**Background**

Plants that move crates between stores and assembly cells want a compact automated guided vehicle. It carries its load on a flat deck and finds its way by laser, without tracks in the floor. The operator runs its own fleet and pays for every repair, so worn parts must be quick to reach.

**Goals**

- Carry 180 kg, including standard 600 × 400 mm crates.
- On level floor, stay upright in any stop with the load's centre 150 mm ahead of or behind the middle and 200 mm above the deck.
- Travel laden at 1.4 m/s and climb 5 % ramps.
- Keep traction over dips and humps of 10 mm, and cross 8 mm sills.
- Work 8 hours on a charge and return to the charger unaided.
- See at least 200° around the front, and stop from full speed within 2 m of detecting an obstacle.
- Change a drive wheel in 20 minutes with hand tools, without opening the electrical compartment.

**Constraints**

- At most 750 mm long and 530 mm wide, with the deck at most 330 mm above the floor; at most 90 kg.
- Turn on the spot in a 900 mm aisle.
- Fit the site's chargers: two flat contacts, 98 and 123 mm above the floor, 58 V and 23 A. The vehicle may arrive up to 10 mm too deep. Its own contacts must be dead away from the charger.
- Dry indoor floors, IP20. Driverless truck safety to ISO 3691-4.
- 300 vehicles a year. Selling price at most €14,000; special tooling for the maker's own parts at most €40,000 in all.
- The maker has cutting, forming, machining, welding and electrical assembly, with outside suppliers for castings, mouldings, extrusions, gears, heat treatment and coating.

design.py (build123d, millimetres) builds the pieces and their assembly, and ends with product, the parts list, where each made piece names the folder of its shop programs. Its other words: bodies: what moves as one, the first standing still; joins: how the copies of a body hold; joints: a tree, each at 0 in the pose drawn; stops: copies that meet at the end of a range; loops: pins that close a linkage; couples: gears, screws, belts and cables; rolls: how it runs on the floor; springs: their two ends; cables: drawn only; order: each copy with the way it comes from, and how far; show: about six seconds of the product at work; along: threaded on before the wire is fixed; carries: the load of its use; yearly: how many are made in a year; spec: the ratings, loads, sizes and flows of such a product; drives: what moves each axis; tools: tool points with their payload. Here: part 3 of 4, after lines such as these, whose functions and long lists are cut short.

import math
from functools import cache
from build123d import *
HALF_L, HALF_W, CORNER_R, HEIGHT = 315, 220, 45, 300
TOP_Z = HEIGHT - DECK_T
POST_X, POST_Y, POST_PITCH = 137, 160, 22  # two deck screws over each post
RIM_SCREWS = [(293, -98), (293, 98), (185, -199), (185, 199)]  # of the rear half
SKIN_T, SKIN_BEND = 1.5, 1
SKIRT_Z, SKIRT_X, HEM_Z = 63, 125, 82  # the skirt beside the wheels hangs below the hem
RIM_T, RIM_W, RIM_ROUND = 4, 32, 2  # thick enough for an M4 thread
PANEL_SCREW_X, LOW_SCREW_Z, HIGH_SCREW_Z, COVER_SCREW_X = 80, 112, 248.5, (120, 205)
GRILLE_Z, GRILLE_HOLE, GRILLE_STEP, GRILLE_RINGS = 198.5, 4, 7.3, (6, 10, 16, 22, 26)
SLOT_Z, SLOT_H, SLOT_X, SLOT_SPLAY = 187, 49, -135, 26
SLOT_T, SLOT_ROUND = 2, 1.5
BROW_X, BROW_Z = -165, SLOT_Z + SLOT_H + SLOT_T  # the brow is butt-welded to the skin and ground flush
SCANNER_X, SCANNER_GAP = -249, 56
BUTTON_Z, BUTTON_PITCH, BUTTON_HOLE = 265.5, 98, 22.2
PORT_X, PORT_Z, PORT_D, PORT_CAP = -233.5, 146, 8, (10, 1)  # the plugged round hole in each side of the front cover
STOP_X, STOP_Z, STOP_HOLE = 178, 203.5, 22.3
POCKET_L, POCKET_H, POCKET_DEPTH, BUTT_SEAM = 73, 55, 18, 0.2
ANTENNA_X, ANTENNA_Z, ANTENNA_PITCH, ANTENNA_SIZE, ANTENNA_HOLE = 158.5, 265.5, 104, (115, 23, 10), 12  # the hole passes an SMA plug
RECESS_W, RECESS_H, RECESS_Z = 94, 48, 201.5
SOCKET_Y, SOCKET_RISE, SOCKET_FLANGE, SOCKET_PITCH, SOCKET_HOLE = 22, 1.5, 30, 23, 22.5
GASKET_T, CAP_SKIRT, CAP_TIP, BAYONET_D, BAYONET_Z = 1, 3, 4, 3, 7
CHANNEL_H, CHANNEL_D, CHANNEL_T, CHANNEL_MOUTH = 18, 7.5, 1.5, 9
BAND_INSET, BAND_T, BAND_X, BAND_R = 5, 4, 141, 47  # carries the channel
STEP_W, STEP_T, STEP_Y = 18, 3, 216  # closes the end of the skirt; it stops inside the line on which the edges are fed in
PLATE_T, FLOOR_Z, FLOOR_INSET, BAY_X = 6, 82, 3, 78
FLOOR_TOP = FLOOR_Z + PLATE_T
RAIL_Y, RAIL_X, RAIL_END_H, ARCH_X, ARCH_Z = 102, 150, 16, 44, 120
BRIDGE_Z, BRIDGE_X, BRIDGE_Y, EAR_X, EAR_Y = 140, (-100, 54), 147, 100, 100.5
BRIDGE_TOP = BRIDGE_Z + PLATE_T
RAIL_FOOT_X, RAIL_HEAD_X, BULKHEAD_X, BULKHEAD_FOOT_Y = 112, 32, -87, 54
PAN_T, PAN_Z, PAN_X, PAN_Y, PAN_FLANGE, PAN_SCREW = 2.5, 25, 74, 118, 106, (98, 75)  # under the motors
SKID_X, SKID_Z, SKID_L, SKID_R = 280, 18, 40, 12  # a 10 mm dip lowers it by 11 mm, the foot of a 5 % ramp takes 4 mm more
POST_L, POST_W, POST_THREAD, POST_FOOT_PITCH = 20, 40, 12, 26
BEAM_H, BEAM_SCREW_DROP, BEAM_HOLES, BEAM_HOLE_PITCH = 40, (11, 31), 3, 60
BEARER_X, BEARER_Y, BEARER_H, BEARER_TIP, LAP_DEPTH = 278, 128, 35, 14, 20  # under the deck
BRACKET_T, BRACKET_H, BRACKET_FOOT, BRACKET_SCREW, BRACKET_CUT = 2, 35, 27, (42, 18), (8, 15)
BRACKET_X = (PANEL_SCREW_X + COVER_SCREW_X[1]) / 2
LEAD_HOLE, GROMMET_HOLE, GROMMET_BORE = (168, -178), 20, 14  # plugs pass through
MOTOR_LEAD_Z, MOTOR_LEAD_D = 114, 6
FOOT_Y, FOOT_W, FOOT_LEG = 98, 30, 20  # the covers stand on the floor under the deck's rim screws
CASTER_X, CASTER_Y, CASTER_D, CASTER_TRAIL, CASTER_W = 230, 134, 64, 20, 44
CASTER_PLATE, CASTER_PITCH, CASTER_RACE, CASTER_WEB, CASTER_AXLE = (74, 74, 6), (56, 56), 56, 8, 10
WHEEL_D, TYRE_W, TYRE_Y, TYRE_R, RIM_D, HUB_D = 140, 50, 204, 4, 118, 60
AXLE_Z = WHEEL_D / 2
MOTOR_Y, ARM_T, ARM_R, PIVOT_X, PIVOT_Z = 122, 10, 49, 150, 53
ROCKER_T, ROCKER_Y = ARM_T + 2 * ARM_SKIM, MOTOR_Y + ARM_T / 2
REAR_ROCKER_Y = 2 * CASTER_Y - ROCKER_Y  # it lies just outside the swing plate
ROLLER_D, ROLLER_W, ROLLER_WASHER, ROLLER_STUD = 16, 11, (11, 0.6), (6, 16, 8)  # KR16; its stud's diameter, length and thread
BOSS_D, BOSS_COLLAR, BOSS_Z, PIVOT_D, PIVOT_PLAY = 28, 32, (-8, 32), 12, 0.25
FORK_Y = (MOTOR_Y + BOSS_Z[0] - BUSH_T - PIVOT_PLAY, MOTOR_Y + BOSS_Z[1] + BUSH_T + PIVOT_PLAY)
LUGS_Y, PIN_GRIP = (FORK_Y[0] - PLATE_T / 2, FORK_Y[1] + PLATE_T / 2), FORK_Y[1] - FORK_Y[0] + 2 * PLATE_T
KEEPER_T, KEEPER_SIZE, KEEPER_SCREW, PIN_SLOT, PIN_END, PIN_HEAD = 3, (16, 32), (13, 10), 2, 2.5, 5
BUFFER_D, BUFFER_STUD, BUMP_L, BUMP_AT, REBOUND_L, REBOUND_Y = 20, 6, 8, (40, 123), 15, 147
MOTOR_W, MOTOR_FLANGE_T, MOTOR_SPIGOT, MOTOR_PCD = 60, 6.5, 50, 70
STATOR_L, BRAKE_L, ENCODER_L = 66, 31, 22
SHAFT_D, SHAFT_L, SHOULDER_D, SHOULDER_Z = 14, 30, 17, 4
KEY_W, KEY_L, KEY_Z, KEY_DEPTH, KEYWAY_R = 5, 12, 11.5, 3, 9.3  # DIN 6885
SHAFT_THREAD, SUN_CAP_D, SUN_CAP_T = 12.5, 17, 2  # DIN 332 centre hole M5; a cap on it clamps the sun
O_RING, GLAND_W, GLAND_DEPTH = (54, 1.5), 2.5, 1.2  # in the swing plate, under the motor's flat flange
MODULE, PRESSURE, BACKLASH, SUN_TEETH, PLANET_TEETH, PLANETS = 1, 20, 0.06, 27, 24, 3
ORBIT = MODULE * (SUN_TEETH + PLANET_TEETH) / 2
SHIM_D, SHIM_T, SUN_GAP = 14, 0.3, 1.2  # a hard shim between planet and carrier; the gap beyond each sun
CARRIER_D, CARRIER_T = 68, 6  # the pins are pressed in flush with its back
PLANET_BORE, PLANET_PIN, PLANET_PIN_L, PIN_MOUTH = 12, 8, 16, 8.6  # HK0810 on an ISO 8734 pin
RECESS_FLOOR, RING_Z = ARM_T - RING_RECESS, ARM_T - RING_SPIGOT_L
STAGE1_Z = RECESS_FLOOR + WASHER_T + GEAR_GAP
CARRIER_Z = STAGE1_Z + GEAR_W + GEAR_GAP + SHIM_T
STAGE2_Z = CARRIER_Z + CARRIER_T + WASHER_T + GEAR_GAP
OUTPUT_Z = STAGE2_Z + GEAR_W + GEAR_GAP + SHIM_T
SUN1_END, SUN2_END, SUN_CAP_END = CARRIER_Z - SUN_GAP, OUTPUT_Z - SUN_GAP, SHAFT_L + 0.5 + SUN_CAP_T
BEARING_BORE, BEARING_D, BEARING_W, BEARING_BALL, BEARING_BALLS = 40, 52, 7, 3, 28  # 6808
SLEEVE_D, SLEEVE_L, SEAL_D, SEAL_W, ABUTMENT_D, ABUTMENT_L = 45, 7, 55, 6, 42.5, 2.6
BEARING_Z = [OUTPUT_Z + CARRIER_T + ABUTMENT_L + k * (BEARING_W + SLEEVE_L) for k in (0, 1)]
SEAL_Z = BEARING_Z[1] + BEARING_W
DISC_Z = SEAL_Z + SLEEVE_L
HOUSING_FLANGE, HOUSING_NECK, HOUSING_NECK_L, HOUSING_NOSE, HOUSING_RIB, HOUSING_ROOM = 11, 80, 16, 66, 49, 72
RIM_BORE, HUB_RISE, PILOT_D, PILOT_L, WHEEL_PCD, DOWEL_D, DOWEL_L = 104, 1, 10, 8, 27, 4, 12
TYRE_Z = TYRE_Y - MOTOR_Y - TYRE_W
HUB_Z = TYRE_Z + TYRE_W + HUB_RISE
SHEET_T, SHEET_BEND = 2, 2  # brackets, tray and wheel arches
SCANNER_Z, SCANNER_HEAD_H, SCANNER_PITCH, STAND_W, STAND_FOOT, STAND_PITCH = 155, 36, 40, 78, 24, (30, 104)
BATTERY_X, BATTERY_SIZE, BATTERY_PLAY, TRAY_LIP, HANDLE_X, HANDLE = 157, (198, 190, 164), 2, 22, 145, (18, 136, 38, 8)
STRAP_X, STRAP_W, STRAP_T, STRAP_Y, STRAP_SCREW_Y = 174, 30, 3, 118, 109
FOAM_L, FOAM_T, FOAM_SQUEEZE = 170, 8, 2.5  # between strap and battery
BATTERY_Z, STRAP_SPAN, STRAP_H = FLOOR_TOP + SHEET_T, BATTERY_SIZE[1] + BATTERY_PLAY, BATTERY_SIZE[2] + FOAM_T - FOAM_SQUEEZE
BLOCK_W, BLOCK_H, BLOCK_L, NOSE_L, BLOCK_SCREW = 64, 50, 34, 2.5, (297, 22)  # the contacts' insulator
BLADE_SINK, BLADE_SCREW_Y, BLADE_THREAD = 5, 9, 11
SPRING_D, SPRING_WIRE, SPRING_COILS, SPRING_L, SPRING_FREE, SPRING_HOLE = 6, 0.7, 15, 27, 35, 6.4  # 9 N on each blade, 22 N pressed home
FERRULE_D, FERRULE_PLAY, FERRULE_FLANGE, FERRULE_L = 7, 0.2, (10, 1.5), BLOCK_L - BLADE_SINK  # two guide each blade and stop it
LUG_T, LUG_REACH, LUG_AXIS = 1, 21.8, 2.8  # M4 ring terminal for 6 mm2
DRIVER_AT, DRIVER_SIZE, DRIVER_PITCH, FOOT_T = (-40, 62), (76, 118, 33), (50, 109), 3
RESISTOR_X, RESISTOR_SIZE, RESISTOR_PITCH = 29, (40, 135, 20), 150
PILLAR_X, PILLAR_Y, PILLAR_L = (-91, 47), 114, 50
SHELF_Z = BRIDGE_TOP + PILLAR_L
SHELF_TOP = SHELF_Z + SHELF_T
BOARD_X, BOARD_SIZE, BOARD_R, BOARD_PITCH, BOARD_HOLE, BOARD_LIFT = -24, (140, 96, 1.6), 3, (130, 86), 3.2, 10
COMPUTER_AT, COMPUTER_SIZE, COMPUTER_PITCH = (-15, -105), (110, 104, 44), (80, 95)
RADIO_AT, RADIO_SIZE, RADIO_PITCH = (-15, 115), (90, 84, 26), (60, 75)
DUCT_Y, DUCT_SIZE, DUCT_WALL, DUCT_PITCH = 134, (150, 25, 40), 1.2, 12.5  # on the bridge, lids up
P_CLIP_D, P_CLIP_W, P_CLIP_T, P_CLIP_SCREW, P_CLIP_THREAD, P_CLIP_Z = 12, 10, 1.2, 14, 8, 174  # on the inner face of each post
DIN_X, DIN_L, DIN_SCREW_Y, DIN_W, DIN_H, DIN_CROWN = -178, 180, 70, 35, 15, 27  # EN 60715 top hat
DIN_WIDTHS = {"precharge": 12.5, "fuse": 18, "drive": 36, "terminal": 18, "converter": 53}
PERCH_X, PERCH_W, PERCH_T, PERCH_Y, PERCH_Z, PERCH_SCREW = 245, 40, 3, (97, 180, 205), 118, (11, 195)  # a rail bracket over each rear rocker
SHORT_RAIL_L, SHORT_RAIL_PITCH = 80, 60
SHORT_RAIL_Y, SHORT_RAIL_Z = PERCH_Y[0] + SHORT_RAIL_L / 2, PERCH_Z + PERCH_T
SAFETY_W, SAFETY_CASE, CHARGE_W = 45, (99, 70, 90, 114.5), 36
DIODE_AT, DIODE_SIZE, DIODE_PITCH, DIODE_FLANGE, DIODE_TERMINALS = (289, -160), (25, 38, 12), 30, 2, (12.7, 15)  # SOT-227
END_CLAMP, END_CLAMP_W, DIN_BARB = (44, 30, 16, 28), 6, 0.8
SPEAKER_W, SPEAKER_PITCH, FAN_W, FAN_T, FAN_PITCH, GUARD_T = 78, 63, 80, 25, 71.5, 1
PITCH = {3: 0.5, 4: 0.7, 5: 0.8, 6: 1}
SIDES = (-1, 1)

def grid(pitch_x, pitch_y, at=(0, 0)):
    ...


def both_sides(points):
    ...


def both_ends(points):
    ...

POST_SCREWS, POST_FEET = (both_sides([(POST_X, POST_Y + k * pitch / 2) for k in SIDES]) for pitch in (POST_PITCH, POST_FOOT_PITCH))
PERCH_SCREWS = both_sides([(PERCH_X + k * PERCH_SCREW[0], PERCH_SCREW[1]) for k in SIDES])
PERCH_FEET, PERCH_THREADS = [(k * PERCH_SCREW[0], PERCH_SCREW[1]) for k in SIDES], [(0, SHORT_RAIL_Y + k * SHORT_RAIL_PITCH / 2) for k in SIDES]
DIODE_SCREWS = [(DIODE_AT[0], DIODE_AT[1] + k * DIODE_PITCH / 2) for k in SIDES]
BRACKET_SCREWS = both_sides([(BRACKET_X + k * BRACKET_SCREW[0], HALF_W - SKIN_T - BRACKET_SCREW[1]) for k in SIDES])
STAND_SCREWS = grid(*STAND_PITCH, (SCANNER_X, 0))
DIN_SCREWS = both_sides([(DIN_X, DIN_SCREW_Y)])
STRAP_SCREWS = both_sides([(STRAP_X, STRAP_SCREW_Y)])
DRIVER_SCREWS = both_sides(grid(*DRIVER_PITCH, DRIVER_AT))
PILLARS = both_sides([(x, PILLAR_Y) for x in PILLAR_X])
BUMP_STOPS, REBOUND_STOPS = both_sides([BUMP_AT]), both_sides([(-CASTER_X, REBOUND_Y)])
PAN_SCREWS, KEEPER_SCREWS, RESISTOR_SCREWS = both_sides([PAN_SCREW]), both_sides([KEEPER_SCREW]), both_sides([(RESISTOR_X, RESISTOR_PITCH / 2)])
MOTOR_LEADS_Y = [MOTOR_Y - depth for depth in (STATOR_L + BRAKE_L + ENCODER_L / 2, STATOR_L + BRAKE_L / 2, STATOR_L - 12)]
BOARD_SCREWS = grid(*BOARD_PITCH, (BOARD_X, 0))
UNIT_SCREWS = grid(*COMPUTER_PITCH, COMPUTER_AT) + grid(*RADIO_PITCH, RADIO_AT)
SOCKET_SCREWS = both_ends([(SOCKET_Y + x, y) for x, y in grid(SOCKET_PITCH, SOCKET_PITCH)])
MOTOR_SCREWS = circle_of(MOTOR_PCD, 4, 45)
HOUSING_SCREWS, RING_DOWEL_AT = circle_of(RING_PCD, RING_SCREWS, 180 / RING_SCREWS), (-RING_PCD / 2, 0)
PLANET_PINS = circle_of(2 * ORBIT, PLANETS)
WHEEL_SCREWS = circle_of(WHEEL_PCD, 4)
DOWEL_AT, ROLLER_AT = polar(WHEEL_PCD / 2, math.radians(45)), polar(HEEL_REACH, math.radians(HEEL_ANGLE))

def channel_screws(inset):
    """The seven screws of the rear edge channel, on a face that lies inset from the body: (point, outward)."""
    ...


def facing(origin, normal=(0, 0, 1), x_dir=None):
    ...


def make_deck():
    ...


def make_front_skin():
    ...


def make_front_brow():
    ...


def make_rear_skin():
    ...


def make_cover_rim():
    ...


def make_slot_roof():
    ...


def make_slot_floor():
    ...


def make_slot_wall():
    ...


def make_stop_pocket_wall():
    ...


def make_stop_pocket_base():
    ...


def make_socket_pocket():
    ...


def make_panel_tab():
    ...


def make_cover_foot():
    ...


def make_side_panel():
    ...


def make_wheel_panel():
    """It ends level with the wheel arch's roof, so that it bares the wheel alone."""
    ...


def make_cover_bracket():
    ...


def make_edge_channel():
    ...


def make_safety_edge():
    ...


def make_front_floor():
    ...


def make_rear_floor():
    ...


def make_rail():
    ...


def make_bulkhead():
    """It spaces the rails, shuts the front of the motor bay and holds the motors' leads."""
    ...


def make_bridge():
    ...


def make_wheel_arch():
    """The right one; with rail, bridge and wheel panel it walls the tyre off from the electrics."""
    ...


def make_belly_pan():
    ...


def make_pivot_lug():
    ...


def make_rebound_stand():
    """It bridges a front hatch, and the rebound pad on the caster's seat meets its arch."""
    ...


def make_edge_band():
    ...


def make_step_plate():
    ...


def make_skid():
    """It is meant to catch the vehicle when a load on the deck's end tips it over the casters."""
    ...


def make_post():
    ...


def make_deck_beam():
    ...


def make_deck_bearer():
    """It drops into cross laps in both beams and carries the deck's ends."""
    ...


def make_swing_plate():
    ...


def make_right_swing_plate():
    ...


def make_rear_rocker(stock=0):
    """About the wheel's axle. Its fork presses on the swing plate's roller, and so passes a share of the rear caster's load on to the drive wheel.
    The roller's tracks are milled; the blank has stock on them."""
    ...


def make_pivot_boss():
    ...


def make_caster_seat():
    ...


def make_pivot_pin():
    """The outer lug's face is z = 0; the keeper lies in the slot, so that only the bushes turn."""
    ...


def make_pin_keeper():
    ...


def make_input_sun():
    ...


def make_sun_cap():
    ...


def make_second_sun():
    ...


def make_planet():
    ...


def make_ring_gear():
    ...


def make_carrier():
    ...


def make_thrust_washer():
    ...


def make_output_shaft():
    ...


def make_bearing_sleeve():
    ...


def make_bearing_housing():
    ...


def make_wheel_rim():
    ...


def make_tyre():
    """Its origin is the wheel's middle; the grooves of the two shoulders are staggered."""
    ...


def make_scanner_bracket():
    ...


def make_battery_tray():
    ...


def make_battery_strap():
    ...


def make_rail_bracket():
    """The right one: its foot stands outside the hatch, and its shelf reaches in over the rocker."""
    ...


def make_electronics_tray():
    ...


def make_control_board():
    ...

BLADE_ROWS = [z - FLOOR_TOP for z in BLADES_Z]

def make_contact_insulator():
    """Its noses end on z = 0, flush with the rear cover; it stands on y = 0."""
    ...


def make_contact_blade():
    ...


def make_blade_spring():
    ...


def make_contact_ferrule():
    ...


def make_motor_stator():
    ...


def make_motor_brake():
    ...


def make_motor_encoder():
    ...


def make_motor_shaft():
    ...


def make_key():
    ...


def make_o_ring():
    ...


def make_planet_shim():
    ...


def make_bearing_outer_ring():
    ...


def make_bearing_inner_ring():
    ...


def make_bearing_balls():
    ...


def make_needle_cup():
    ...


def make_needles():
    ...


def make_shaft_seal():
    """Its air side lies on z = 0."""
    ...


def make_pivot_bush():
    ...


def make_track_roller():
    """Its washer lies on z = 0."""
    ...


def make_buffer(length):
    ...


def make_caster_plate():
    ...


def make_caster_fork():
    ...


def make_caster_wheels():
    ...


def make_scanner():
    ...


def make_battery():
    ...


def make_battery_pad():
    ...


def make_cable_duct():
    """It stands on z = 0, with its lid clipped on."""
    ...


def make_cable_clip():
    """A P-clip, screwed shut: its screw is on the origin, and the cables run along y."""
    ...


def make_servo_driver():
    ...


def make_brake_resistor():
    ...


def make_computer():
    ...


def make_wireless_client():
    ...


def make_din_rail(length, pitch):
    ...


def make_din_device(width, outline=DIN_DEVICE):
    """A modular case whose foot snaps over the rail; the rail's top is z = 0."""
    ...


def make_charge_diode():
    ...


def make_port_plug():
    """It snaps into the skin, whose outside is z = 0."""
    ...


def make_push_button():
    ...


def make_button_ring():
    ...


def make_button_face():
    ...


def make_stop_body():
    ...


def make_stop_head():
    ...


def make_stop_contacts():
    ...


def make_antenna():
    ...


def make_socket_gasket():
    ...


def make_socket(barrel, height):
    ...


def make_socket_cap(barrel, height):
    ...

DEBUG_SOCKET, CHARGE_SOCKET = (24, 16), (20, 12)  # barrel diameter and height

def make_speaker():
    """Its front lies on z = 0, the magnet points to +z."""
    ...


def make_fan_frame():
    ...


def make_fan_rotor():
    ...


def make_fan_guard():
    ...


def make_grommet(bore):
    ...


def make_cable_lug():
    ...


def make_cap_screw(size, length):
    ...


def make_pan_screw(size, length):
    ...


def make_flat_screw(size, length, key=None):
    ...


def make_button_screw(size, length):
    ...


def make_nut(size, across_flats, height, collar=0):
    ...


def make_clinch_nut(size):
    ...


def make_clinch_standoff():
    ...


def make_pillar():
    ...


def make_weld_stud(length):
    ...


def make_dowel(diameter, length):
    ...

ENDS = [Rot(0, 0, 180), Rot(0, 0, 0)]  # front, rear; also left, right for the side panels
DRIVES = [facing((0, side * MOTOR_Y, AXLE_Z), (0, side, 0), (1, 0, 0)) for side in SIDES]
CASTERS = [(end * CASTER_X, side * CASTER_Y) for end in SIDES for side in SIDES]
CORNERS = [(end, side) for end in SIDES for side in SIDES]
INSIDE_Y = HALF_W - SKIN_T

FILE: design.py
DIN_Y = {kind: sum(list(DIN_WIDTHS.values())[:k]) + (width - sum(DIN_WIDTHS.values())) / 2 for k, (kind, width) in enumerate(DIN_WIDTHS.items())}
END_CLAMP_Y = (sum(DIN_WIDTHS.values()) + END_CLAMP_W) / 2
BOARD_Z = SHELF_Z + BOARD_LIFT
RECESS = facing((HALF_L - POCKET_DEPTH, 0, RECESS_Z), (1, 0, 0), (0, 1, 0))
SOCKETS = [RECESS * Pos(side * SOCKET_Y, SOCKET_RISE, GASKET_T) for side in SIDES]
BLOCK = facing((HALF_L, 0, FLOOR_TOP), (1, 0, 0), (0, 1, 0))
BUTTONS = [facing((-HALF_L, k * BUTTON_PITCH, BUTTON_Z), (-1, 0, 0), (0, 1, 0)) for k in (-1, 0, 1)]
FLIP = Rot(180, 0, 0)


def on_side(side, x, y, z, x_dir=(1, 0, 0)):
    """A place on the left or right side, with z pointing outward."""
    return facing((x, side * y, z), (0, side, 0), x_dir)


def upright(points, z, x_dir=(1, 0, 0)):
    """Places for plates that stand lengthwise, on both sides alike."""
    return [facing((x, y, z), (0, -1, 0), x_dir) for x, y in both_sides(points)]


def on_top(points, z):
    return [Pos(x, y, z) for x, y in points]


def from_below(points, z):
    return [Pos(x, y, z) * FLIP for x, y in points]


def in_drives(*places):
    return [drive * place for drive in DRIVES for place in places]


STEPS = [facing((end * SKIRT_X, side * (STEP_Y - STEP_W / 2), (SKIRT_Z + FLOOR_Z) / 2), (end, 0, 0), (0, 1, 0)) for end, side in CORNERS]
BEAMS = [facing((end * (POST_X - POST_L / 2), 0, TOP_Z), (-end, 0, 0), (0, -end, 0)) for end in SIDES]
BEAM_GROMMETS = [BEAMS[0] * Pos(k * BEAM_HOLE_PITCH, -BEAM_H / 2) for k in (-1, 0, 1)]
STOPS = [on_side(side, STOP_X, HALF_W - POCKET_DEPTH, STOP_Z, (side, 0, 0)) for side in SIDES]
SPEAKER, FAN = (on_side(side, 0, INSIDE_Y, GRILLE_Z) * FLIP for side in SIDES)

PLANET_PLACES = [Rot(0, 0, 360 * k / PLANETS) * Pos(ORBIT, 0, z) * Rot(0, 0, 180 / PLANET_TEETH) for z in (STAGE1_Z, STAGE2_Z) for k in range(PLANETS)]
PIN_PLACES = on_top(PLANET_PINS, CARRIER_Z + CARRIER_T - PLANET_PIN_L) + on_top(PLANET_PINS, OUTPUT_Z + CARRIER_T - PLANET_PIN_L)
BEARING_PLACES = in_drives(*[Pos(0, 0, z) for z in BEARING_Z])
PIVOTS = [on_side(side, end * PIVOT_X, CASTER_Y, PIVOT_Z) * Rot(90 + 90 * end, 0, 0) * Pos(0, 0, MOTOR_Y - CASTER_Y) for end, side in CORNERS]
PINS = [on_side(side, end * PIVOT_X, FORK_Y[1] + PLATE_T, PIVOT_Z, (0, 0, -1)) for end, side in CORNERS]
ROLLERS = [on_side(side, ROLLER_AT[0], ROCKER_Y + ROCKER_T / 2, AXLE_Z + ROLLER_AT[1]) for side in SIDES]
PERCHES = [Pos(PERCH_X, 0, FLOOR_TOP) * turn for turn in ENDS]
SHORT_RAIL_TOP = SHORT_RAIL_Z + DIN_H
CHARGE_Y, SAFETY_Y = (side * (PERCH_Y[0] + 0.5 + END_CLAMP_W + width / 2) for side, width in zip(SIDES, (CHARGE_W, SAFETY_W)))
END_CLAMPS = on_top(both_sides([(DIN_X, END_CLAMP_Y)]), FLOOR_TOP + DIN_H) + on_top(
    [(PERCH_X, y + k * (width + END_CLAMP_W) / 2) for y, width in ((CHARGE_Y, CHARGE_W), (SAFETY_Y, SAFETY_W)) for k in SIDES], SHORT_RAIL_TOP)
BULKHEAD = facing((BULKHEAD_X, 0, FLOOR_TOP), (-1, 0, 0), (0, -1, 0))
CLIPS = [on_side(side, end * POST_X, POST_Y - POST_W / 2, P_CLIP_Z + P_CLIP_SCREW, (0, 0, 1)) * FLIP for end, side in CORNERS]
COVER_SCREWS = [(side, end * x, LOW_SCREW_Z) for end, side in CORNERS for x in COVER_SCREW_X]
PANEL_SCREWS = [(side, end * PANEL_SCREW_X, z) for z in (LOW_SCREW_Z, HIGH_SCREW_Z) for end, side in CORNERS]
ANTENNA_SCREWS = [(side, ANTENNA_X + k * ANTENNA_PITCH / 2, ANTENNA_Z) for side in SIDES for k in SIDES]
BLADE_SCREWS = [BLOCK * Pos(k * BLADE_SCREW_Y, y, -BLOCK_L) * Rot(0, 0, 180) * FLIP for k in SIDES for y in BLADE_ROWS]
FERRULE_TOPS = [place * Pos(0, 0, FERRULE_FLANGE[1]) for place in BLADE_SCREWS]  # the first two take the lugs


def copies(piece, places):
    return [place * piece for place in places]


if __name__ == "__main__":
    assembly = Compound(children=[
        Pos(0, 0, FLOOR_Z) * make_front_floor(),  # Front floor-1
        Pos(0, 0, FLOOR_Z) * make_rear_floor(),  # Rear floor-1
        *copies(make_rail(), upright([(0, RAIL_Y + PLATE_T / 2)], FLOOR_TOP)),  # Rail
        BULKHEAD * make_bulkhead(),  # Bulkhead-1
        Pos(0, 0, BRIDGE_Z) * make_bridge(),  # Bridge-1
        *copies(make_wheel_arch(), ENDS),  # Wheel arch
        *copies(make_pivot_lug(), upright([(end * PIVOT_X, y) for end in SIDES for y in LUGS_Y], PIVOT_Z)),  # Pivot lug
        *copies(make_rebound_stand(), upright([(-CASTER_X, REBOUND_Y)], FLOOR_TOP)),  # Rebound stand
        *copies(make_edge_band(), ENDS),  # Edge band
        *copies(make_step_plate(), STEPS),  # Step plate
        *copies(make_skid(), [on_side(-1, end * SKID_X, 0, FLOOR_Z) for end in SIDES]),  # Skid
        *copies(make_post(), [Pos(end * POST_X, side * POST_Y, FLOOR_TOP) * Rot(0, 0, 90 - 90 * side) for end, side in CORNERS]),  # Post
        *copies(make_cap_screw(6, 16), from_below(both_ends(POST_FEET), FLOOR_Z)),  # Post screw
        *copies(make_cable_clip(), CLIPS),  # Cable clip
        *copies(make_cap_screw(4, 8), [clip * Pos(0, 0, 2 * P_CLIP_T) for clip in CLIPS]),  # Clip screw
        *copies(make_deck_beam(), BEAMS),  # Deck beam
        *copies(make_cap_screw(5, 16), [beam * Pos(side * POST_Y, -drop, PLATE_T) for beam in BEAMS for side in SIDES for drop in BEAM_SCREW_DROP]),  # Beam screw
        *copies(make_deck_bearer(), [on_side(-1, 0, -side * BEARER_Y, TOP_Z) for side in SIDES]),  # Deck bearer
        Pos(0, 0, TOP_Z) * make_deck(),  # Deck-1
        *copies(make_flat_screw(5, 12), on_top(both_ends(POST_SCREWS), HEIGHT)),  # Deck screw
        *copies(make_flat_screw(4, 8), on_top(both_ends(RIM_SCREWS), HEIGHT)),  # Rim screw
        *copies(make_caster_plate(), on_top(CASTERS, FLOOR_Z)),  # Caster plate
        *copies(make_caster_fork(), on_top(CASTERS, FLOOR_Z)),  # Caster fork
        *copies(make_caster_wheels(), [on_side(side, x - CASTER_TRAIL, side * y, CASTER_D / 2) for x, y in CASTERS for side in SIDES]),  # Caster wheels
        *copies(make_cap_screw(6, 12), from_below([at for caster in CASTERS for at in grid(*CASTER_PITCH, caster)], FLOOR_Z - CASTER_PLATE[2])),  # Caster screw
        *copies(make_edge_channel(), ENDS),  # Edge channel
        *copies(make_button_screw(3, 6), [end * facing(*screw) for end in ENDS for screw in channel_screws(BAND_INSET - CHANNEL_T)]),  # Channel screw
        *copies(make_safety_edge(), ENDS),  # Safety edge
        *copies(make_grommet(GROMMET_BORE), on_top(both_ends([LEAD_HOLE]), FLOOR_Z) + BEAM_GROMMETS),  # Grommet
        *copies(make_grommet(MOTOR_LEAD_D), [BULKHEAD * Pos(side * y, MOTOR_LEAD_Z - FLOOR_TOP, -PLATE_T / 2) for side in SIDES for y in MOTOR_LEADS_Y]),  # Lead grommet
        DRIVES[0] * make_swing_plate(),  # Swing plate-1
        DRIVES[1] * make_right_swing_plate(),  # Right swing plate-1
        *copies(make_rear_rocker(), upright([(0, REAR_ROCKER_Y)], AXLE_Z)),  # Rear rocker
        *copies(make_track_roller(), ROLLERS),  # Track roller
        *copies(make_nut(6, 10, 3), [roller * Pos(0, 0, -ROCKER_T) * FLIP for roller in ROLLERS]),  # Roller nut
        *copies(make_pivot_boss(), PIVOTS),  # Pivot boss
        *copies(make_caster_seat(), [place * turn for place, turn in zip(on_top(CASTERS, FLOOR_Z), ENDS + ENDS[::-1])]),  # Caster seat
        *copies(make_pivot_bush(), [pivot * end for pivot in PIVOTS for end in (Pos(0, 0, BOSS_Z[0]) * FLIP, Pos(0, 0, BOSS_Z[1]))]),  # Pivot bush
        *copies(make_pivot_pin(), PINS),  # Pivot pin
        *copies(make_pin_keeper(), PINS),  # Pin keeper
        *copies(make_cap_screw(4, 8), [pin * place for pin in PINS for place in on_top(KEEPER_SCREWS, KEEPER_T)]),  # Keeper screw
        *copies(make_buffer(BUMP_L), from_below(BUMP_STOPS, BRIDGE_Z)),  # Bump buffer
        *copies(make_buffer(REBOUND_L), on_top(REBOUND_STOPS, FLOOR_TOP)),  # Rebound pad
        make_belly_pan(),  # Belly pan-1
        *copies(make_button_screw(5, 8), from_below(both_ends(PAN_SCREWS), FLOOR_Z - PAN_T)),  # Pan screw
        *copies(make_motor_stator(), DRIVES),  # Motor stator
        *copies(make_motor_brake(), in_drives(Pos(0, 0, -STATOR_L))),  # Motor brake
        *copies(make_motor_encoder(), in_drives(Pos(0, 0, -STATOR_L - BRAKE_L))),  # Motor encoder
        *copies(make_motor_shaft(), DRIVES),  # Motor shaft
        *copies(make_key(), in_drives(facing((SHAFT_D / 2 - KEY_DEPTH, 0, KEY_Z), (1, 0, 0), (0, 0, 1)))),  # Key
        *copies(make_o_ring(), in_drives(Pos(0, 0, GLAND_DEPTH / 2))),  # O-ring
        *copies(make_cap_screw(5, 14), in_drives(*from_below(MOTOR_SCREWS, -MOTOR_FLANGE_T))),  # Motor screw
        *copies(make_input_sun(), DRIVES),  # Input sun
        *copies(make_sun_cap(), DRIVES),  # Sun cap
        *copies(make_button_screw(5, 10), in_drives(Pos(0, 0, SUN_CAP_END))),  # Sun screw
        *copies(make_thrust_washer(), in_drives(Pos(0, 0, RECESS_FLOOR), Pos(0, 0, CARRIER_Z + CARRIER_T))),  # Thrust washer
        *copies(make_ring_gear(), DRIVES),  # Ring gear
        *copies(make_dowel(DOWEL_D, DOWEL_L), in_drives(*[Pos(*RING_DOWEL_AT, z - DOWEL_L / 2) for z in (ARM_T, OUTPUT_Z)])),  # Ring dowel
        *copies(make_planet(), in_drives(*PLANET_PLACES)),  # Planet
        *copies(make_needle_cup(), in_drives(*PLANET_PLACES)),  # Needle cup
        *copies(make_needles(), in_drives(*PLANET_PLACES)),  # Needles
        *copies(make_dowel(PLANET_PIN, PLANET_PIN_L), in_drives(*PIN_PLACES)),  # Planet pin
        *copies(make_planet_shim(), in_drives(*on_top(PLANET_PINS, CARRIER_Z - SHIM_T), *on_top(PLANET_PINS, OUTPUT_Z - SHIM_T))),  # Planet shim
        *copies(make_carrier(), DRIVES),  # Carrier
        *copies(make_second_sun(), DRIVES),  # Second sun
        *copies(make_output_shaft(), DRIVES),  # Output shaft
        *copies(make_bearing_outer_ring(), BEARING_PLACES),  # Bearing outer ring
        *copies(make_bearing_balls(), BEARING_PLACES),  # Bearing balls
        *copies(make_bearing_inner_ring(), BEARING_PLACES),  # Bearing inner ring
        *copies(make_bearing_sleeve(), [place * Pos(0, 0, BEARING_W) for place in BEARING_PLACES]),  # Bearing sleeve
        *copies(make_shaft_seal(), in_drives(Pos(0, 0, SEAL_Z + SEAL_W))),  # Shaft seal
        *copies(make_bearing_housing(), DRIVES),  # Bearing housing
        *copies(make_cap_screw(4, 45), in_drives(*on_top(HOUSING_SCREWS, OUTPUT_Z + HOUSING_FLANGE))),  # Housing screw
        *copies(make_dowel(DOWEL_D, DOWEL_L), in_drives(Pos(*DOWEL_AT, DISC_Z - DOWEL_L / 2))),  # Wheel dowel
        *copies(make_wheel_rim(), DRIVES),  # Wheel rim
        *copies(make_tyre(), in_drives(Pos(0, 0, TYRE_Z + TYRE_W / 2))),  # Tyre
        *copies(make_flat_screw(6, 20, key=4), in_drives(*on_top(WHEEL_SCREWS, HUB_Z))),  # Wheel screw
        *copies(make_cover_bracket(), [Pos(end * BRACKET_X, side * INSIDE_Y, FLOOR_TOP) * Rot(0, 0, 90 - 90 * side) for end, side in CORNERS]),  # Cover bracket
        *copies(make_cap_screw(5, 8), on_top(both_ends(BRACKET_SCREWS), FLOOR_TOP + BRACKET_T)),  # Bracket screw
        *copies(make_clinch_nut(5), [on_side(side, x, INSIDE_Y - BRACKET_T, z) * FLIP for side, x, z in COVER_SCREWS + PANEL_SCREWS[:4]]),  # Bracket nut
        make_front_skin(),  # Front skin-1
        make_front_brow(),  # Front brow-1
        make_rear_skin(),  # Rear skin-1
        *copies(make_cover_rim(), [Pos(0, 0, TOP_Z - RIM_T) * end for end in ENDS]),  # Cover rim
        Pos(0, 0, SLOT_Z - SLOT_T) * make_slot_floor(),  # Slot floor-1
        Pos(0, 0, BROW_Z) * FLIP * make_slot_roof(),  # Slot roof-1
        Pos(0, 0, SLOT_Z) * make_slot_wall(),  # Slot wall-1
        *copies(make_stop_pocket_wall(), STOPS),  # Stop pocket wall
        *copies(make_stop_pocket_base(), STOPS),  # Stop pocket base
        RECESS * make_socket_pocket(),  # Socket pocket-1
        *copies(make_panel_tab(), [on_side(side, end * PANEL_SCREW_X, INSIDE_Y, HIGH_SCREW_Z, (end, 0, 0)) for end, side in CORNERS]),  # Panel tab
        *copies(make_cover_foot(), [end * Pos(HALF_L - SKIN_T, side * FOOT_Y, FLOOR_TOP) for end in ENDS for side in SIDES]),  # Cover foot
        *copies(make_clinch_nut(5), [on_side(side, x, INSIDE_Y - SKIN_T, z) * FLIP for side, x, z in PANEL_SCREWS[4:]]),  # Tab nut
        *copies(make_port_plug(), [on_side(side, PORT_X, HALF_W, PORT_Z) for side in SIDES]),  # Port plug
        *copies(make_pan_screw(5, 8), [on_side(side, x, HALF_W, z) for side, x, z in COVER_SCREWS]),  # Cover screw
        *copies(make_side_panel(), ENDS),  # Side panel
        *copies(make_wheel_panel(), ENDS),  # Wheel panel
        *copies(make_pan_screw(5, 8), [on_side(side, x, HALF_W, z) for side, x, z in PANEL_SCREWS]),  # Panel screw
        *copies(make_push_button(), BUTTONS[::2]),  # Push button
        *copies(make_button_ring(), BUTTONS[::2]),  # Button ring
        *copies(make_button_face(), BUTTONS[::2]),  # Button face
        BUTTONS[1] * make_push_button(),  # Power switch-1
        BUTTONS[1] * make_button_ring(),  # Power switch ring-1
        BUTTONS[1] * make_button_face(),  # Power switch face-1
        *copies(make_nut(22, 25, 3), [button * Pos(0, 0, -SKIN_T) * FLIP for button in BUTTONS]),  # Button nut
        *copies(make_stop_body(), STOPS),  # Stop body
        *copies(make_stop_head(), STOPS),  # Stop head
        *copies(make_nut(22, 27, 6), [stop * Pos(0, 0, -SKIN_T) * FLIP for stop in STOPS]),  # Stop nut
        *copies(make_stop_contacts(), STOPS),  # Stop contacts
        *copies(make_antenna(), [on_side(side, ANTENNA_X, HALF_W, ANTENNA_Z) for side in SIDES]),  # Antenna
        *copies(make_clinch_nut(3), [on_side(side, x, INSIDE_Y, z) * FLIP for side, x, z in ANTENNA_SCREWS]),  # Antenna nut
        *copies(make_pan_screw(3, 6), [on_side(side, x, HALF_W + 2.5, z) for side, x, z in ANTENNA_SCREWS]),  # Antenna screw
        SOCKETS[0] * make_socket_gasket(),  # Debug gasket-1
        SOCKETS[1] * make_socket_gasket(),  # Charge gasket-1
        SOCKETS[0] * make_socket(*DEBUG_SOCKET),  # Debug socket-1
        SOCKETS[1] * make_socket(*CHARGE_SOCKET),  # Charge socket-1
        SOCKETS[0] * make_socket_cap(*DEBUG_SOCKET),  # Debug cap-1
        SOCKETS[1] * make_socket_cap(*CHARGE_SOCKET),  # Charge cap-1
        *copies(make_clinch_nut(3), [RECESS * Pos(x, y + SOCKET_RISE, -SKIN_T) * FLIP for x, y in SOCKET_SCREWS]),  # Socket nut
        *copies(make_pan_screw(3, 8), [RECESS * Pos(x, y + SOCKET_RISE, GASKET_T + FOOT_T) for x, y in SOCKET_SCREWS]),  # Socket screw
        SPEAKER * make_speaker(),  # Speaker-1
        *copies(make_weld_stud(10), [SPEAKER * place for place in on_top(grid(SPEAKER_PITCH, SPEAKER_PITCH), 0)]),  # Speaker stud
        *copies(make_nut(4, 7, 3.2, 1.8), [SPEAKER * place for place in on_top(grid(SPEAKER_PITCH, SPEAKER_PITCH), FOOT_T)]),  # Speaker nut
        FAN * make_fan_frame(),  # Fan frame-1
        FAN * make_fan_rotor(),  # Fan rotor-1
        FAN * Pos(0, 0, FAN_T) * make_fan_guard(),  # Fan guard-1
        *copies(make_weld_stud(35), [FAN * place for place in on_top(grid(FAN_PITCH, FAN_PITCH), 0)]),  # Fan stud
        *copies(make_nut(4, 7, 3.2, 1.8), [FAN * place for place in on_top(grid(FAN_PITCH, FAN_PITCH), FAN_T + GUARD_T)]),  # Fan nut
        BLOCK * make_contact_insulator(),  # Contact insulator-1
        *copies(make_contact_blade(), [BLOCK * Pos(0, y, -BLADE_SINK) for y in BLADE_ROWS]),  # Contact blade
        *copies(make_blade_spring(), [BLOCK * Pos(0, y, -BLADE_SINK - SPRING_L) for y in BLADE_ROWS]),  # Blade spring
        *copies(make_contact_ferrule(), BLADE_SCREWS),  # Contact ferrule
        *copies(make_cable_lug(), FERRULE_TOPS[:2]),  # Cable lug
        *copies(make_cap_screw(4, 40), [place * Pos(0, 0, LUG_T) for place in FERRULE_TOPS[:2]] + FERRULE_TOPS[2:]),  # Blade screw
        *copies(make_cap_screw(5, 20), from_below(both_sides([BLOCK_SCREW]), FLOOR_Z)),  # Insulator screw
        Pos(SCANNER_X, 0, FLOOR_TOP) * make_scanner_bracket(),  # Scanner bracket-1
        Pos(SCANNER_X, 0, SCANNER_Z) * make_scanner(),  # Scanner-1
        *copies(make_cap_screw(3, 8), from_below(grid(SCANNER_PITCH, SCANNER_PITCH, (SCANNER_X, 0)), SCANNER_Z - SHEET_T)),  # Scanner screw
        *copies(make_cap_screw(4, 8), on_top(STAND_SCREWS, FLOOR_TOP + SHEET_T)),  # Scanner bracket screw
        Pos(BATTERY_X, 0, FLOOR_TOP) * make_battery_tray(),  # Battery tray-1
        Pos(BATTERY_X, 0, BATTERY_Z) * make_battery(),  # Battery-1
        Pos(STRAP_X, 0, BATTERY_Z) * make_battery_strap(),  # Battery strap-1
        Pos(STRAP_X, 0, BATTERY_Z + STRAP_H) * make_battery_pad(),  # Battery pad-1
        *copies(make_cap_screw(6, 12), on_top(STRAP_SCREWS, BATTERY_Z + STRAP_T)),  # Strap screw
        *copies(make_servo_driver(), on_top(both_sides([DRIVER_AT]), BRIDGE_TOP)),  # Servo driver
        *copies(make_cap_screw(4, 8), on_top(DRIVER_SCREWS, BRIDGE_TOP + FOOT_T)),  # Driver screw
        Pos(RESISTOR_X, 0, BRIDGE_TOP) * make_brake_resistor(),  # Brake resistor-1
        *copies(make_cap_screw(4, 8), on_top(RESISTOR_SCREWS, BRIDGE_TOP + FOOT_T)),  # Resistor screw
        *copies(make_pillar(), on_top(PILLARS, BRIDGE_TOP)),  # Pillar
        Pos(0, 0, SHELF_Z) * make_electronics_tray(),  # Electronics tray-1
        *copies(make_cap_screw(4, 8), on_top(PILLARS, SHELF_TOP)),  # Tray screw
        *copies(make_cable_duct(), on_top(both_sides([(BOARD_X, DUCT_Y)]), BRIDGE_TOP)),  # Cable duct
        *copies(make_clinch_nut(4), from_below(UNIT_SCREWS, SHELF_Z)),  # Tray nut
        *copies(make_clinch_standoff(), on_top(BOARD_SCREWS, SHELF_Z)),  # Board standoff
        Pos(BOARD_X, 0, BOARD_Z) * make_control_board(),  # Control board-1
        *copies(make_cap_screw(3, 6), on_top(BOARD_SCREWS, BOARD_Z + BOARD_SIZE[2])),  # Board screw
        Pos(*COMPUTER_AT, SHELF_TOP) * make_computer(),  # Computer-1
        Pos(*RADIO_AT, SHELF_TOP) * make_wireless_client(),  # Wireless client-1
        *copies(make_cap_screw(4, 8), on_top(UNIT_SCREWS, SHELF_TOP + FOOT_T)),  # Unit screw
        Pos(DIN_X, 0, FLOOR_TOP) * make_din_rail(DIN_L, 2 * DIN_SCREW_Y),  # Mounting rail-1
        *copies(make_rail_bracket(), PERCHES),  # Rail bracket
        *copies(make_cap_screw(5, 8), on_top(PERCH_SCREWS, FLOOR_TOP + PERCH_T)),  # Rail bracket screw
        *copies(make_din_rail(SHORT_RAIL_L, SHORT_RAIL_PITCH), on_top(both_sides([(PERCH_X, SHORT_RAIL_Y)]), SHORT_RAIL_Z)),  # Short rail
        *copies(make_cap_screw(4, 6), on_top(DIN_SCREWS, FLOOR_TOP + 1) + on_top(both_sides([(PERCH_X, y) for _, y in PERCH_THREADS]), SHORT_RAIL_Z + 1)),  # Mounting rail screw
        Pos(DIN_X, DIN_Y["precharge"], FLOOR_TOP + DIN_H) * make_din_device(DIN_WIDTHS["precharge"]),  # Precharge relay-1
        Pos(DIN_X, DIN_Y["fuse"], FLOOR_TOP + DIN_H) * make_din_device(DIN_WIDTHS["fuse"]),  # Main fuse-1
        Pos(DIN_X, DIN_Y["drive"], FLOOR_TOP + DIN_H) * make_din_device(DIN_WIDTHS["drive"]),  # Drive contactor-1
        Pos(DIN_X, DIN_Y["terminal"], FLOOR_TOP + DIN_H) * make_din_device(DIN_WIDTHS["terminal"]),  # Terminal block-1
        Pos(PERCH_X, CHARGE_Y, SHORT_RAIL_TOP) * make_din_device(CHARGE_W),  # Charge contactor-1

        Pos(*DIODE_AT, FLOOR_TOP) * make_charge_diode(),  # Charge diode-1
        *copies(make_cap_screw(4, 8), on_top(DIODE_SCREWS, FLOOR_TOP + DIODE_FLANGE)),  # Diode screw
        Pos(PERCH_X, SAFETY_Y, SHORT_RAIL_TOP) * make_din_device(SAFETY_W, SAFETY_CASE),  # Safety relay-1
        Pos(DIN_X, DIN_Y["converter"], FLOOR_TOP + DIN_H) * make_din_device(DIN_WIDTHS["converter"]),  # Converter-1
        *copies(make_din_device(END_CLAMP_W, END_CLAMP), END_CLAMPS),  # End clamp
    ])


# ================================================================ The product
WHITE, FRAME_GREY, ZINC = "#e9e9e6 paint", "#d9d9d6 paint", "zinc steel"
S235, S355, DC01, GEAR_STEEL, ALLOY = "mild steel S235", "structural steel S355", "steel DC01", "case-hardening steel 16MnCr5", "aluminium 6061-T6"
MADE = {
    **dict.fromkeys(["Front floor", "Rear floor", "Rail", "Bulkhead", "Bridge", "Pivot lug", "Rebound stand", "Edge band", "Step plate", "Skid"], (S235, FRAME_GREY)),
    **dict.fromkeys(["Post", "Deck beam", "Deck bearer", "Battery strap", "Pin keeper"], (S235, ZINC)),
    **dict.fromkeys(["Swing plate", "Right swing plate"], (S235, "blackened steel")),
    "Rear rocker": (S355, "blackened steel"),
    **dict.fromkeys(["Pivot boss", "Caster seat"], (S235, "blackened steel")),
    **dict.fromkeys(["Front skin", "Front brow", "Rear skin", "Cover rim", "Slot floor", "Slot roof", "Slot wall", "Stop pocket wall",
                     "Stop pocket base", "Socket pocket", "Panel tab", "Cover foot", "Side panel", "Wheel panel"], (DC01, WHITE)),
    **dict.fromkeys(["Cover bracket", "Battery tray", "Scanner bracket", "Belly pan", "Rail bracket"], (DC01, ZINC)),
    **dict.fromkeys(["Input sun", "Second sun", "Planet"], (GEAR_STEEL, "steel")),
    **dict.fromkeys(["Carrier", "Output shaft", "Pivot pin", "Bearing sleeve", "Sun cap"], ("steel C45", "steel")),
    **dict.fromkeys(["Bearing housing", "Wheel rim"], (ALLOY, "#1d1d1f paint")),
    "Deck": (S235, "#57545a paint"),
    "Edge channel": ("aluminium 6063-T6", "#1d1d1f paint"),
    "Ring gear": ("alloy steel 42CrMo4", "blackened steel"),
    "Thrust washer": ("spring steel", "steel"),
    "Blade spring": ("spring steel", "blackened steel"),
    "Wheel arch": (DC01, FRAME_GREY),
    "Tyre": ("rubber NR", "black rubber"),
    "Electronics tray": ("aluminium 5052-H32", "aluminium"),
    "Control board": ("FR4", "green plastic"),
    "Contact insulator": ("acetal (POM)", "#dedbd6 plastic"),
    **dict.fromkeys(["Contact blade", "Contact ferrule"], ("brass C360", "brass")),
}
STANDARD = {
    "Post screw": "ISO4762 M6x16", "Beam screw": "ISO4762 M5x16", "Caster screw": "ISO4762 M6x12", "Channel screw": "ISO7380 M3x6",
    "Keeper screw": "ISO4762 M4x8", "Pan screw": "ISO7380 M5x8", "Sun screw": "ISO7380 M5x10", "Motor screw": "ISO4762 M5x14",
    "Housing screw": "ISO4762 M4x45", "Bracket screw": "ISO4762 M5x8", "Bracket nut": "CLINCH M5", "Tab nut": "CLINCH M5",
    "Cover screw": "ISO7045 M5x8", "Panel screw": "ISO7045 M5x8", "Antenna nut": "CLINCH M3", "Antenna screw": "ISO7045 M3x6",
    "Socket screw": "ISO7045 M3x8", "Speaker nut": "ISO10511 M4", "Fan nut": "ISO10511 M4", "Blade screw": "ISO4762 M4x40",
    "Insulator screw": "ISO4762 M5x20", "Scanner screw": "ISO4762 M3x8", "Scanner bracket screw": "ISO4762 M4x8", "Strap screw": "ISO4762 M6x12",
    "Driver screw": "ISO4762 M4x8", "Tray screw": "ISO4762 M4x8", "Tray nut": "CLINCH M4", "Board standoff": f"STANDOFF M3x{BOARD_LIFT}",
    "Board screw": "ISO4762 M3x6", "Unit screw": "ISO4762 M4x8", "Mounting rail screw": "ISO4762 M4x6", "O-ring": "ORING 54x1.5",
    "Socket nut": "CLINCH M3", "Clip screw": "ISO4762 M4x8", "Resistor screw": "ISO4762 M4x8", "Roller nut": "ISO4035 M6",
    "Rail bracket screw": "ISO4762 M5x8", "Diode screw": "ISO4762 M4x8",
}


def thread(male, size, z0, z1, at=(0, 0), pitch=None):
    return {"male": male, "d": size, "pitch": pitch or PITCH[size], "from": [*at, z0], "to": [*at, z1]}


def bought(name, material, finish, grams, *threads):
    return {"bought": name, "material": material, "finish": finish, "grams": grams, **({"threads": list(threads)} if threads else {})}


SERVO = "brushless servo motor 48 V 400 W, 1.27 N m, 3000 rpm, 60 mm flange, with 24 V spring brake 0.6 N m and 2500-line encoder"
CASTER = "twin-wheel AGV swivel castor, 64 mm polyurethane on aluminium hubs, height 82, plate 74 x 74, 100 kg"
BEARING, NEEDLE = "thin section bearing 40 x 52 x 7, radial, 3.4 kN", "drawn cup needle roller bearing, bore 8, outside 12, 10 wide, caged, open ends"
BUTTON, SWITCH = (f"panel push button 22 mm, {action}, flush, 5 A, lit 24 V, with plug" for action in ("momentary", "latching"))
STOP, COOLER = "emergency stop button 22 mm, 38 mm head, twist release, with clip-on contacts and plug, 2 NC, 24 V 6 A", "axial fan 80 x 80 x 25, closed corners, 24 V 2.4 W"
BOUGHT = {
    "Deck screw": bought("countersunk cross screw ISO 7046 M5 x 12, A2", "stainless steel 304", "stainless steel", 2, thread(True, 5, -2.2, -12)),
    "Rim screw": bought("countersunk cross screw ISO 7046 M4 x 8, A2", "stainless steel 304", "stainless steel", 1, thread(True, 4, -2.2, -8)),
    "Wheel screw": {"bought": "ISO10642 M6x20", "finish": "blackened steel"},
    "Caster plate": bought(CASTER, "steel", ZINC, 280),
    "Caster fork": bought(CASTER, "steel", "black paint", 260),
    "Caster wheels": bought(CASTER, "aluminium", "black rubber", 120),
    "Safety edge": bought("pressure-sensitive safety edge, EPDM, 8.2 kOhm end resistor, 760 long", "rubber EPDM", "#262626 rubber", 210),
    "Grommet": bought("cable grommet for a 20 mm hole in 6 mm plate, bore 14", "rubber EPDM", "black rubber", 2.2),
    "Lead grommet": bought("slit strain-relief grommet for a 20 mm hole in 6 mm plate, grips a 6 mm cable", "rubber EPDM", "black rubber", 3.6),
    "Cable clip": {**bought("nylon P-clip 12 mm, 10 wide, M4, black", "pa6", "black plastic", 0.95), "flexible": True},
    "Bump buffer": bought("rubber stop buffer 20 x 8 with stud M6 x 6", "rubber NR", "black rubber", 8, thread(True, 6, 0, -BUFFER_STUD)),
    "Rebound pad": bought("rubber stop buffer 20 x 15 with stud M6 x 6", "rubber NR", "black rubber", 11, thread(True, 6, 0, -BUFFER_STUD)),
    "Port plug": {**bought("snap-in blanking plug for an 8 mm hole, head 10, black", "pa6", "black plastic", 0.2), "flexible": True},
    "Pivot bush": bought("flanged sintered bush 12 x 18 x 12, flange 24 x 3", "sintered bronze", "bronze", 15),
    "Track roller": bought("stud-type track roller KR16, 16 x 11, stud M6 x 16, sealed, hexagon socket", "bearing steel 100Cr6", "steel", 18,
                           thread(True, 6, ROLLER_STUD[2] - ROLLER_STUD[1], -ROLLER_STUD[1])),
    "Motor stator": bought(SERVO, "aluminium, iron and copper", "black paint", 1030),
    "Motor brake": bought(SERVO, "steel and copper", "aluminium", 380),
    "Motor encoder": bought(SERVO, "pa6", "black plastic", 90),
    "Motor shaft": bought(SERVO, "steel", "steel", 200, thread(False, 5, SHAFT_L, SHAFT_L - SHAFT_THREAD)),
    "Key": bought("parallel key DIN6885 A 5 x 5 x 12, steel C45", "steel C45", "steel", 2.1),
    "Needle cup": bought(NEEDLE, "case-hardened sheet steel", "steel", 1.65),
    "Needles": bought(NEEDLE, "bearing steel 100Cr6", "steel", 1.35),
    "Planet pin": bought("hardened dowel pin 8 m6 x 16, steel, ISO 8734", "bearing steel 100Cr6", "steel", 6.3),
    "Planet shim": bought("shim ring 8 x 14 x 0.3, hardened spring steel, DIN 988", "spring steel", "steel", 0.24),
    **dict.fromkeys(["Wheel dowel", "Ring dowel"], bought("hardened dowel pin 4 m6 x 12, steel, ISO 8734", "bearing steel 100Cr6", "steel", 1.2)),
    "Bearing outer ring": bought(BEARING, "bearing steel", "steel", 15.1),
    "Bearing balls": bought(BEARING, "steel balls in a brass cage", "brass", 3.5),
    "Bearing inner ring": bought(BEARING, "bearing steel", "steel", 13.3),
    "Shaft seal": bought("rotary shaft seal 45 x 55 x 6, type A, nbr", "rubber NBR", "black rubber", 8),
    "Push button": bought(BUTTON, "stainless steel 304", "stainless steel", 29, thread(True, 22, 0, -16, pitch=1)),
    "Button ring": bought(BUTTON, "PC", "#2b2226 plastic", 0.2),
    "Button face": bought(BUTTON, "stainless steel 304", "stainless steel", 4),
    "Power switch": bought(SWITCH, "stainless steel 304", "stainless steel", 29, thread(True, 22, 0, -16, pitch=1)),
    "Power switch ring": bought(SWITCH, "PC", "#2b2226 plastic", 0.2),
    "Power switch face": bought(SWITCH, "stainless steel 304", "stainless steel", 4),
    "Button nut": bought("panel nut M22 x 1", "brass", "nickel", 5, thread(False, 22, 0, 3, pitch=1)),
    "Stop body": bought(STOP, "pa6", "grey plastic", 14, thread(True, 22, 0, -13, pitch=1.5)),
    "Stop head": bought(STOP, "pa6", "#d22a22 plastic", 14),
    "Stop nut": bought("panel nut M22 x 1.5", "pa6", "black plastic", 4, thread(False, 22, 0, 6, pitch=1.5)),
    "Stop contacts": bought(STOP, "pa6", "grey plastic", 28),
    "Antenna": bought("flat screw-mount antenna 2.4 and 5 GHz, with coaxial lead", "ABS", "white plastic", 30),
    "Debug socket": bought("flanged RJ45 panel socket, IP67, with angled plug", "zinc", "chrome", 45),
    "Charge socket": bought("flanged 2-pole panel socket 60 V 20 A, IP67, with angled plug", "zinc", "chrome", 40),
    "Debug cap": bought("tethered dust cap for a 24 mm socket", "silicone", "#e6c21a rubber", 5),
    "Charge cap": bought("tethered dust cap for a 20 mm socket", "silicone", "black rubber", 4),
    "Debug gasket": bought("flat flange gasket 30 x 30 x 1, four holes at 23, yellow", "silicone", "#e6c21a rubber", 0.5),
    "Charge gasket": bought("flat flange gasket 30 x 30 x 1, four holes at 23, black", "silicone", "black rubber", 0.5),
    "Speaker": bought("loudspeaker 78 x 78 x 37, 8 ohm, 10 W", "steel", "black paint", 180),
    "Speaker stud": bought("weld stud M4 x 10, ISO 13918 PT, steel 4.8, copper plated", S235, "copper", 0.9, thread(True, 4, 2, 10)),
    "Fan frame": bought(COOLER, "pbt", "black plastic", 48),
    "Fan rotor": bought(COOLER, "pbt", "black plastic", 30),
    "Fan guard": bought("finger guard 80 x 80, pressed steel, holes at 71.5", "steel", ZINC, 22),
    "Fan stud": bought("long weld stud M4 x 35, type PT, steel 4.8, copper plated", S235, "copper", 2.9, thread(True, 4, 2, 35)),
    "Cable lug": bought("insulated cable lug for M4 and 6 mm2, ring 9.5", "copper", "tin", 1.7),
    "Scanner": bought("2D laser scanner 270 deg, 20 m, Ethernet, four stop fields with select inputs, two switching outputs, 24 V 4 W", "aluminium and PC", "black plastic", 130,
                      *[thread(False, 3, 0, 8, at) for at in grid(SCANNER_PITCH, SCANNER_PITCH)]),
    "Battery": bought("LiFePO4 battery 51.2 V 23 Ah, 60 A peak, with BMS protection, thermistor, switch input, fused 30 A charging port, keyed plugs and handle",
                      "steel case", "#2c4f8a paint", 12500),
    "Battery pad": bought(f"self-adhesive EPDM foam strip {STRAP_W} x {FOAM_T}, {FOAM_L} long", "foam", "black rubber", 6),
    "Cable duct": bought("self-adhesive slotted wiring duct 25 x 40 with clip-on lid, 150 long", "PVC", "grey plastic", 28),
    "End clamp": bought("clip-on DIN-rail end clamp, 6 wide", "pa6", "grey plastic", 5),
    "Servo driver": bought("low-voltage servo driver 48 V, 12 A rated, 36 A peak, CANopen, two-channel STO, quick-stop and brake-release inputs, "
                           "buffered encoder output, separately fed brake output, chopper, 12 W loss",
                           "aluminium", "#30343a paint", 380),
    "Brake resistor": bought("aluminium-housed braking resistor 4.7 ohm, 165 x 40 x 20, 1 kJ a stop, 2 W mean loss", "aluminium", "aluminium", 230),
    "Pillar": bought("male-female hexagon standoff M4 x 50 + 6, 7 across flats, brass", "brass", "brass", 17,
                     thread(True, 4, 0, -PLATE_T), thread(False, 4, PILLAR_L, PILLAR_L - 8)),
    "Computer": bought("fanless navigation computer 24 V 20 W, 3 x Ethernet, CAN, audio amplifier", "aluminium", "aluminium", 750),
    "Wireless client": bought("dual-band wireless client 24 V 4 W, two antenna ports", "aluminium", "#3a5f8f paint", 220),
    "Mounting rail": bought(f"top-hat rail 35 x 15, EN 60715, {DIN_L} long", "steel", ZINC, 82),
    "Short rail": bought(f"top-hat rail 35 x 15, EN 60715, {SHORT_RAIL_L} long", "steel", ZINC, 37),
    "Precharge relay": bought("clip-on DIN-rail precharge relay 2 NO with 22 ohm resistor and mirror contact, 60 V, coil 24 V 0.5 W", "pa6", "grey plastic", 60),
    "Main fuse": bought("clip-on DIN-rail fuse holder with fuse 10 x 38, 32 A, 80 V DC", "pa6", "white plastic", 70),
    "Drive contactor": bought("clip-on DIN-rail DC contactor 2 NO with mirror contact, 63 A at 60 V, coil 24 V 3 W", "pa6", "grey plastic", 260),
    "Terminal block": bought("clip-on DIN-rail distribution terminal block, 2 poles, 76 A", "pa6", "#3b6fb5 plastic", 60),
    "Charge contactor": bought("clip-on DIN-rail DC contactor 2 NO with mirror contact, 63 A at 60 V, coil 24 V 3 W, for charging", "pa6", "grey plastic", 260),
    "Charge diode": bought("Schottky diode module SOT-227, 100 V 2 x 60 A, isolated base, terminal boots", "copper and epoxy", "black plastic", 30),
    "Safety relay": bought("clip-on DIN-rail programmable safety relay with speed monitoring, 45 x 99 x 114.5, 24 V 4 W: 16 safe inputs (two for 8.2 kOhm edges), "
                           "two encoder inputs, eight 2 A safety outputs with off-delay, four signal outputs", "pa6", "#e0b010 plastic", 300),
    "Converter": bought("clip-on DIN-rail DC-DC converter 48 V to 24 V, 100 W, with input fuse", "pa6", "#4a4f55 plastic", 260),
}


def named(piece, *numbers):
    return [f"{piece}-{n}" for n in numbers]


def every(piece, count):
    return named(piece, *range(1, count + 1))


def share(piece, k, count=1):
    """The copies that belong to the k-th side or end, which has count of them."""
    return named(piece, *range(k * count + 1, (k + 1) * count + 1))


def put(names, way=None, travel=30):
    names = [names] if isinstance(names, str) else names
    return {"put": names, "from": list(way), "travel": travel} if way else {"put": names}


def group(name, *steps):
    return {"group": name, "steps": list(steps)}


def caster_steps(k):
    return [put([f"Caster plate-{k + 1}", f"Caster fork-{k + 1}", *share("Caster wheels", k, 2)], BELOW), put(share("Caster screw", k, 4), BELOW, 15)]


def join(how, first, second):
    """Joins two lists of copies in pairs; a list of one joins all of the other."""
    first, second = ([names] if isinstance(names, str) else names for names in (first, second))
    count = max(len(first), len(second))
    return [[first[k * len(first) // count], second[k * len(second) // count], how] for k in range(count)]


ABOVE, BELOW, NOSE_WAY, TAIL_WAY = (0, 0, 1), (0, 0, -1), (-1, 0, 0), (1, 0, 0)
FLOORS, SKINS = ["Front floor-1", "Rear floor-1"], ["Front skin-1", "Rear skin-1"]
ROCKERS = ["Swing plate-1", "Right swing plate-1", *every("Rear rocker", 2)]
RAIL_DEVICES = {"Mounting rail-1": ["Precharge relay-1", "Main fuse-1", "Drive contactor-1", "Terminal block-1", "Converter-1", *share("End clamp", 0, 2)],
                "Short rail-1": ["Charge contactor-1", *share("End clamp", 1, 2)], "Short rail-2": ["Safety relay-1", *share("End clamp", 2, 2)]}
bodies, joints, couples, loops, stops, springs, drives, drive_steps = {"frame": []}, [], [], [], [], [], [], []

# Frame: tenons in slots and MIG fillets, clamped to a flat table, with a gauge block in each pivot fork.
# Covers: TIG seams, ground smooth; tabs and feet are spot welded in a jig, studs are capacitor-discharge welded.
# Every screw and stud in metal takes medium threadlocker; on the motor screws it also seals their holes.
# Both faces of each ring gear take anaerobic flange sealant, and the gear is greased for life. The diode lies on thermal paste.
joins = [
    *join("weld", FLOORS[0], every("Rail", 2)), *join("weld", FLOORS[1], every("Rail", 2)), *join("weld", "Bridge-1", every("Rail", 2)),
    *join("weld", FLOORS, named("Pivot lug", 1, 2, 5, 6, 3, 4, 7, 8)), *join("weld", FLOORS[0], every("Rebound stand", 2)), *join("weld", FLOORS, every("Edge band", 2)),
    *join("weld", "Bulkhead-1", [FLOORS[0], "Bridge-1", *every("Rail", 2)]),
    *[seam for arch in every("Wheel arch", 2) for seam in join("weld", arch, [*FLOORS, "Bridge-1"])],
    *join("weld", FLOORS, every("Step plate", 4)), *join("weld", FLOORS, every("Skid", 2)), *join("weld", SKINS, every("Cover rim", 2)), *join("weld", SKINS, every("Panel tab", 4)),
    *join("weld", SKINS, every("Cover foot", 4)),
    *join("weld", SKINS[0], ["Slot floor-1", "Slot roof-1", "Slot wall-1", "Front brow-1"]), *join("weld", "Front brow-1", ["Slot roof-1", "Cover rim-1"]),
    *join("weld", "Slot wall-1", ["Slot floor-1", "Slot roof-1"]),
    *join("weld", SKINS[1], ["Socket pocket-1", *every("Stop pocket wall", 2)]), *join("weld", every("Stop pocket wall", 2), every("Stop pocket base", 2)),
    *join("weld", "Side panel-1", every("Speaker stud", 4)), *join("weld", "Side panel-2", every("Fan stud", 4)),
    *join("weld", ROCKERS, every("Pivot boss", 4)), *join("weld", ROCKERS, every("Caster seat", 4)), *join("snap", every("Port plug", 2), SKINS[0]),
    *join("press", every("Pivot bush", 8), every("Pivot boss", 4)), *join("press", every("Ring dowel", 4), every("Ring gear", 2)),
    *join("press", every("Second sun", 2), every("Carrier", 2)), *join("press", every("Needle cup", 12), every("Planet", 12)),
    *join("press", every("Planet pin", 12), ["Carrier-1", "Output shaft-1", "Carrier-2", "Output shaft-2"]),
    *join("press", every("Bearing inner ring", 4), every("Output shaft", 2)),
    *join("press", every("Shaft seal", 2), every("Bearing housing", 2)), *join("press", every("Wheel dowel", 2), every("Output shaft", 2)),
    *join("press", every("Bearing sleeve", 4), every("Output shaft", 2)), *join("overmould", every("Tyre", 2), every("Wheel rim", 2)),
    *join("press", every("Bracket nut", 8), every("Cover bracket", 4)), *join("press", named("Bracket nut", 9, 10, 11, 12), every("Cover bracket", 4)),
    *join("press", every("Tab nut", 4), every("Panel tab", 4)), *join("press", every("Antenna nut", 4), SKINS[1]),
    *join("press", every("Tray nut", 8) + every("Board standoff", 4), "Electronics tray-1"), *join("press", every("Socket nut", 8), "Socket pocket-1"),
    *join("press", [*every("Button ring", 2), "Power switch ring-1"], [*every("Push button", 2), "Power switch-1"]),
    *join("press", ["Debug cap-1", "Charge cap-1"], ["Debug socket-1", "Charge socket-1"]),
    *join("clamp", every("Stop contacts", 2), every("Stop body", 2)), *[[device, rail, "snap"] for rail, devices in RAIL_DEVICES.items() for device in devices],
    *join("glue", every("Cable duct", 2), "Bridge-1"), *join("glue", "Battery pad-1", "Battery strap-1"),
]
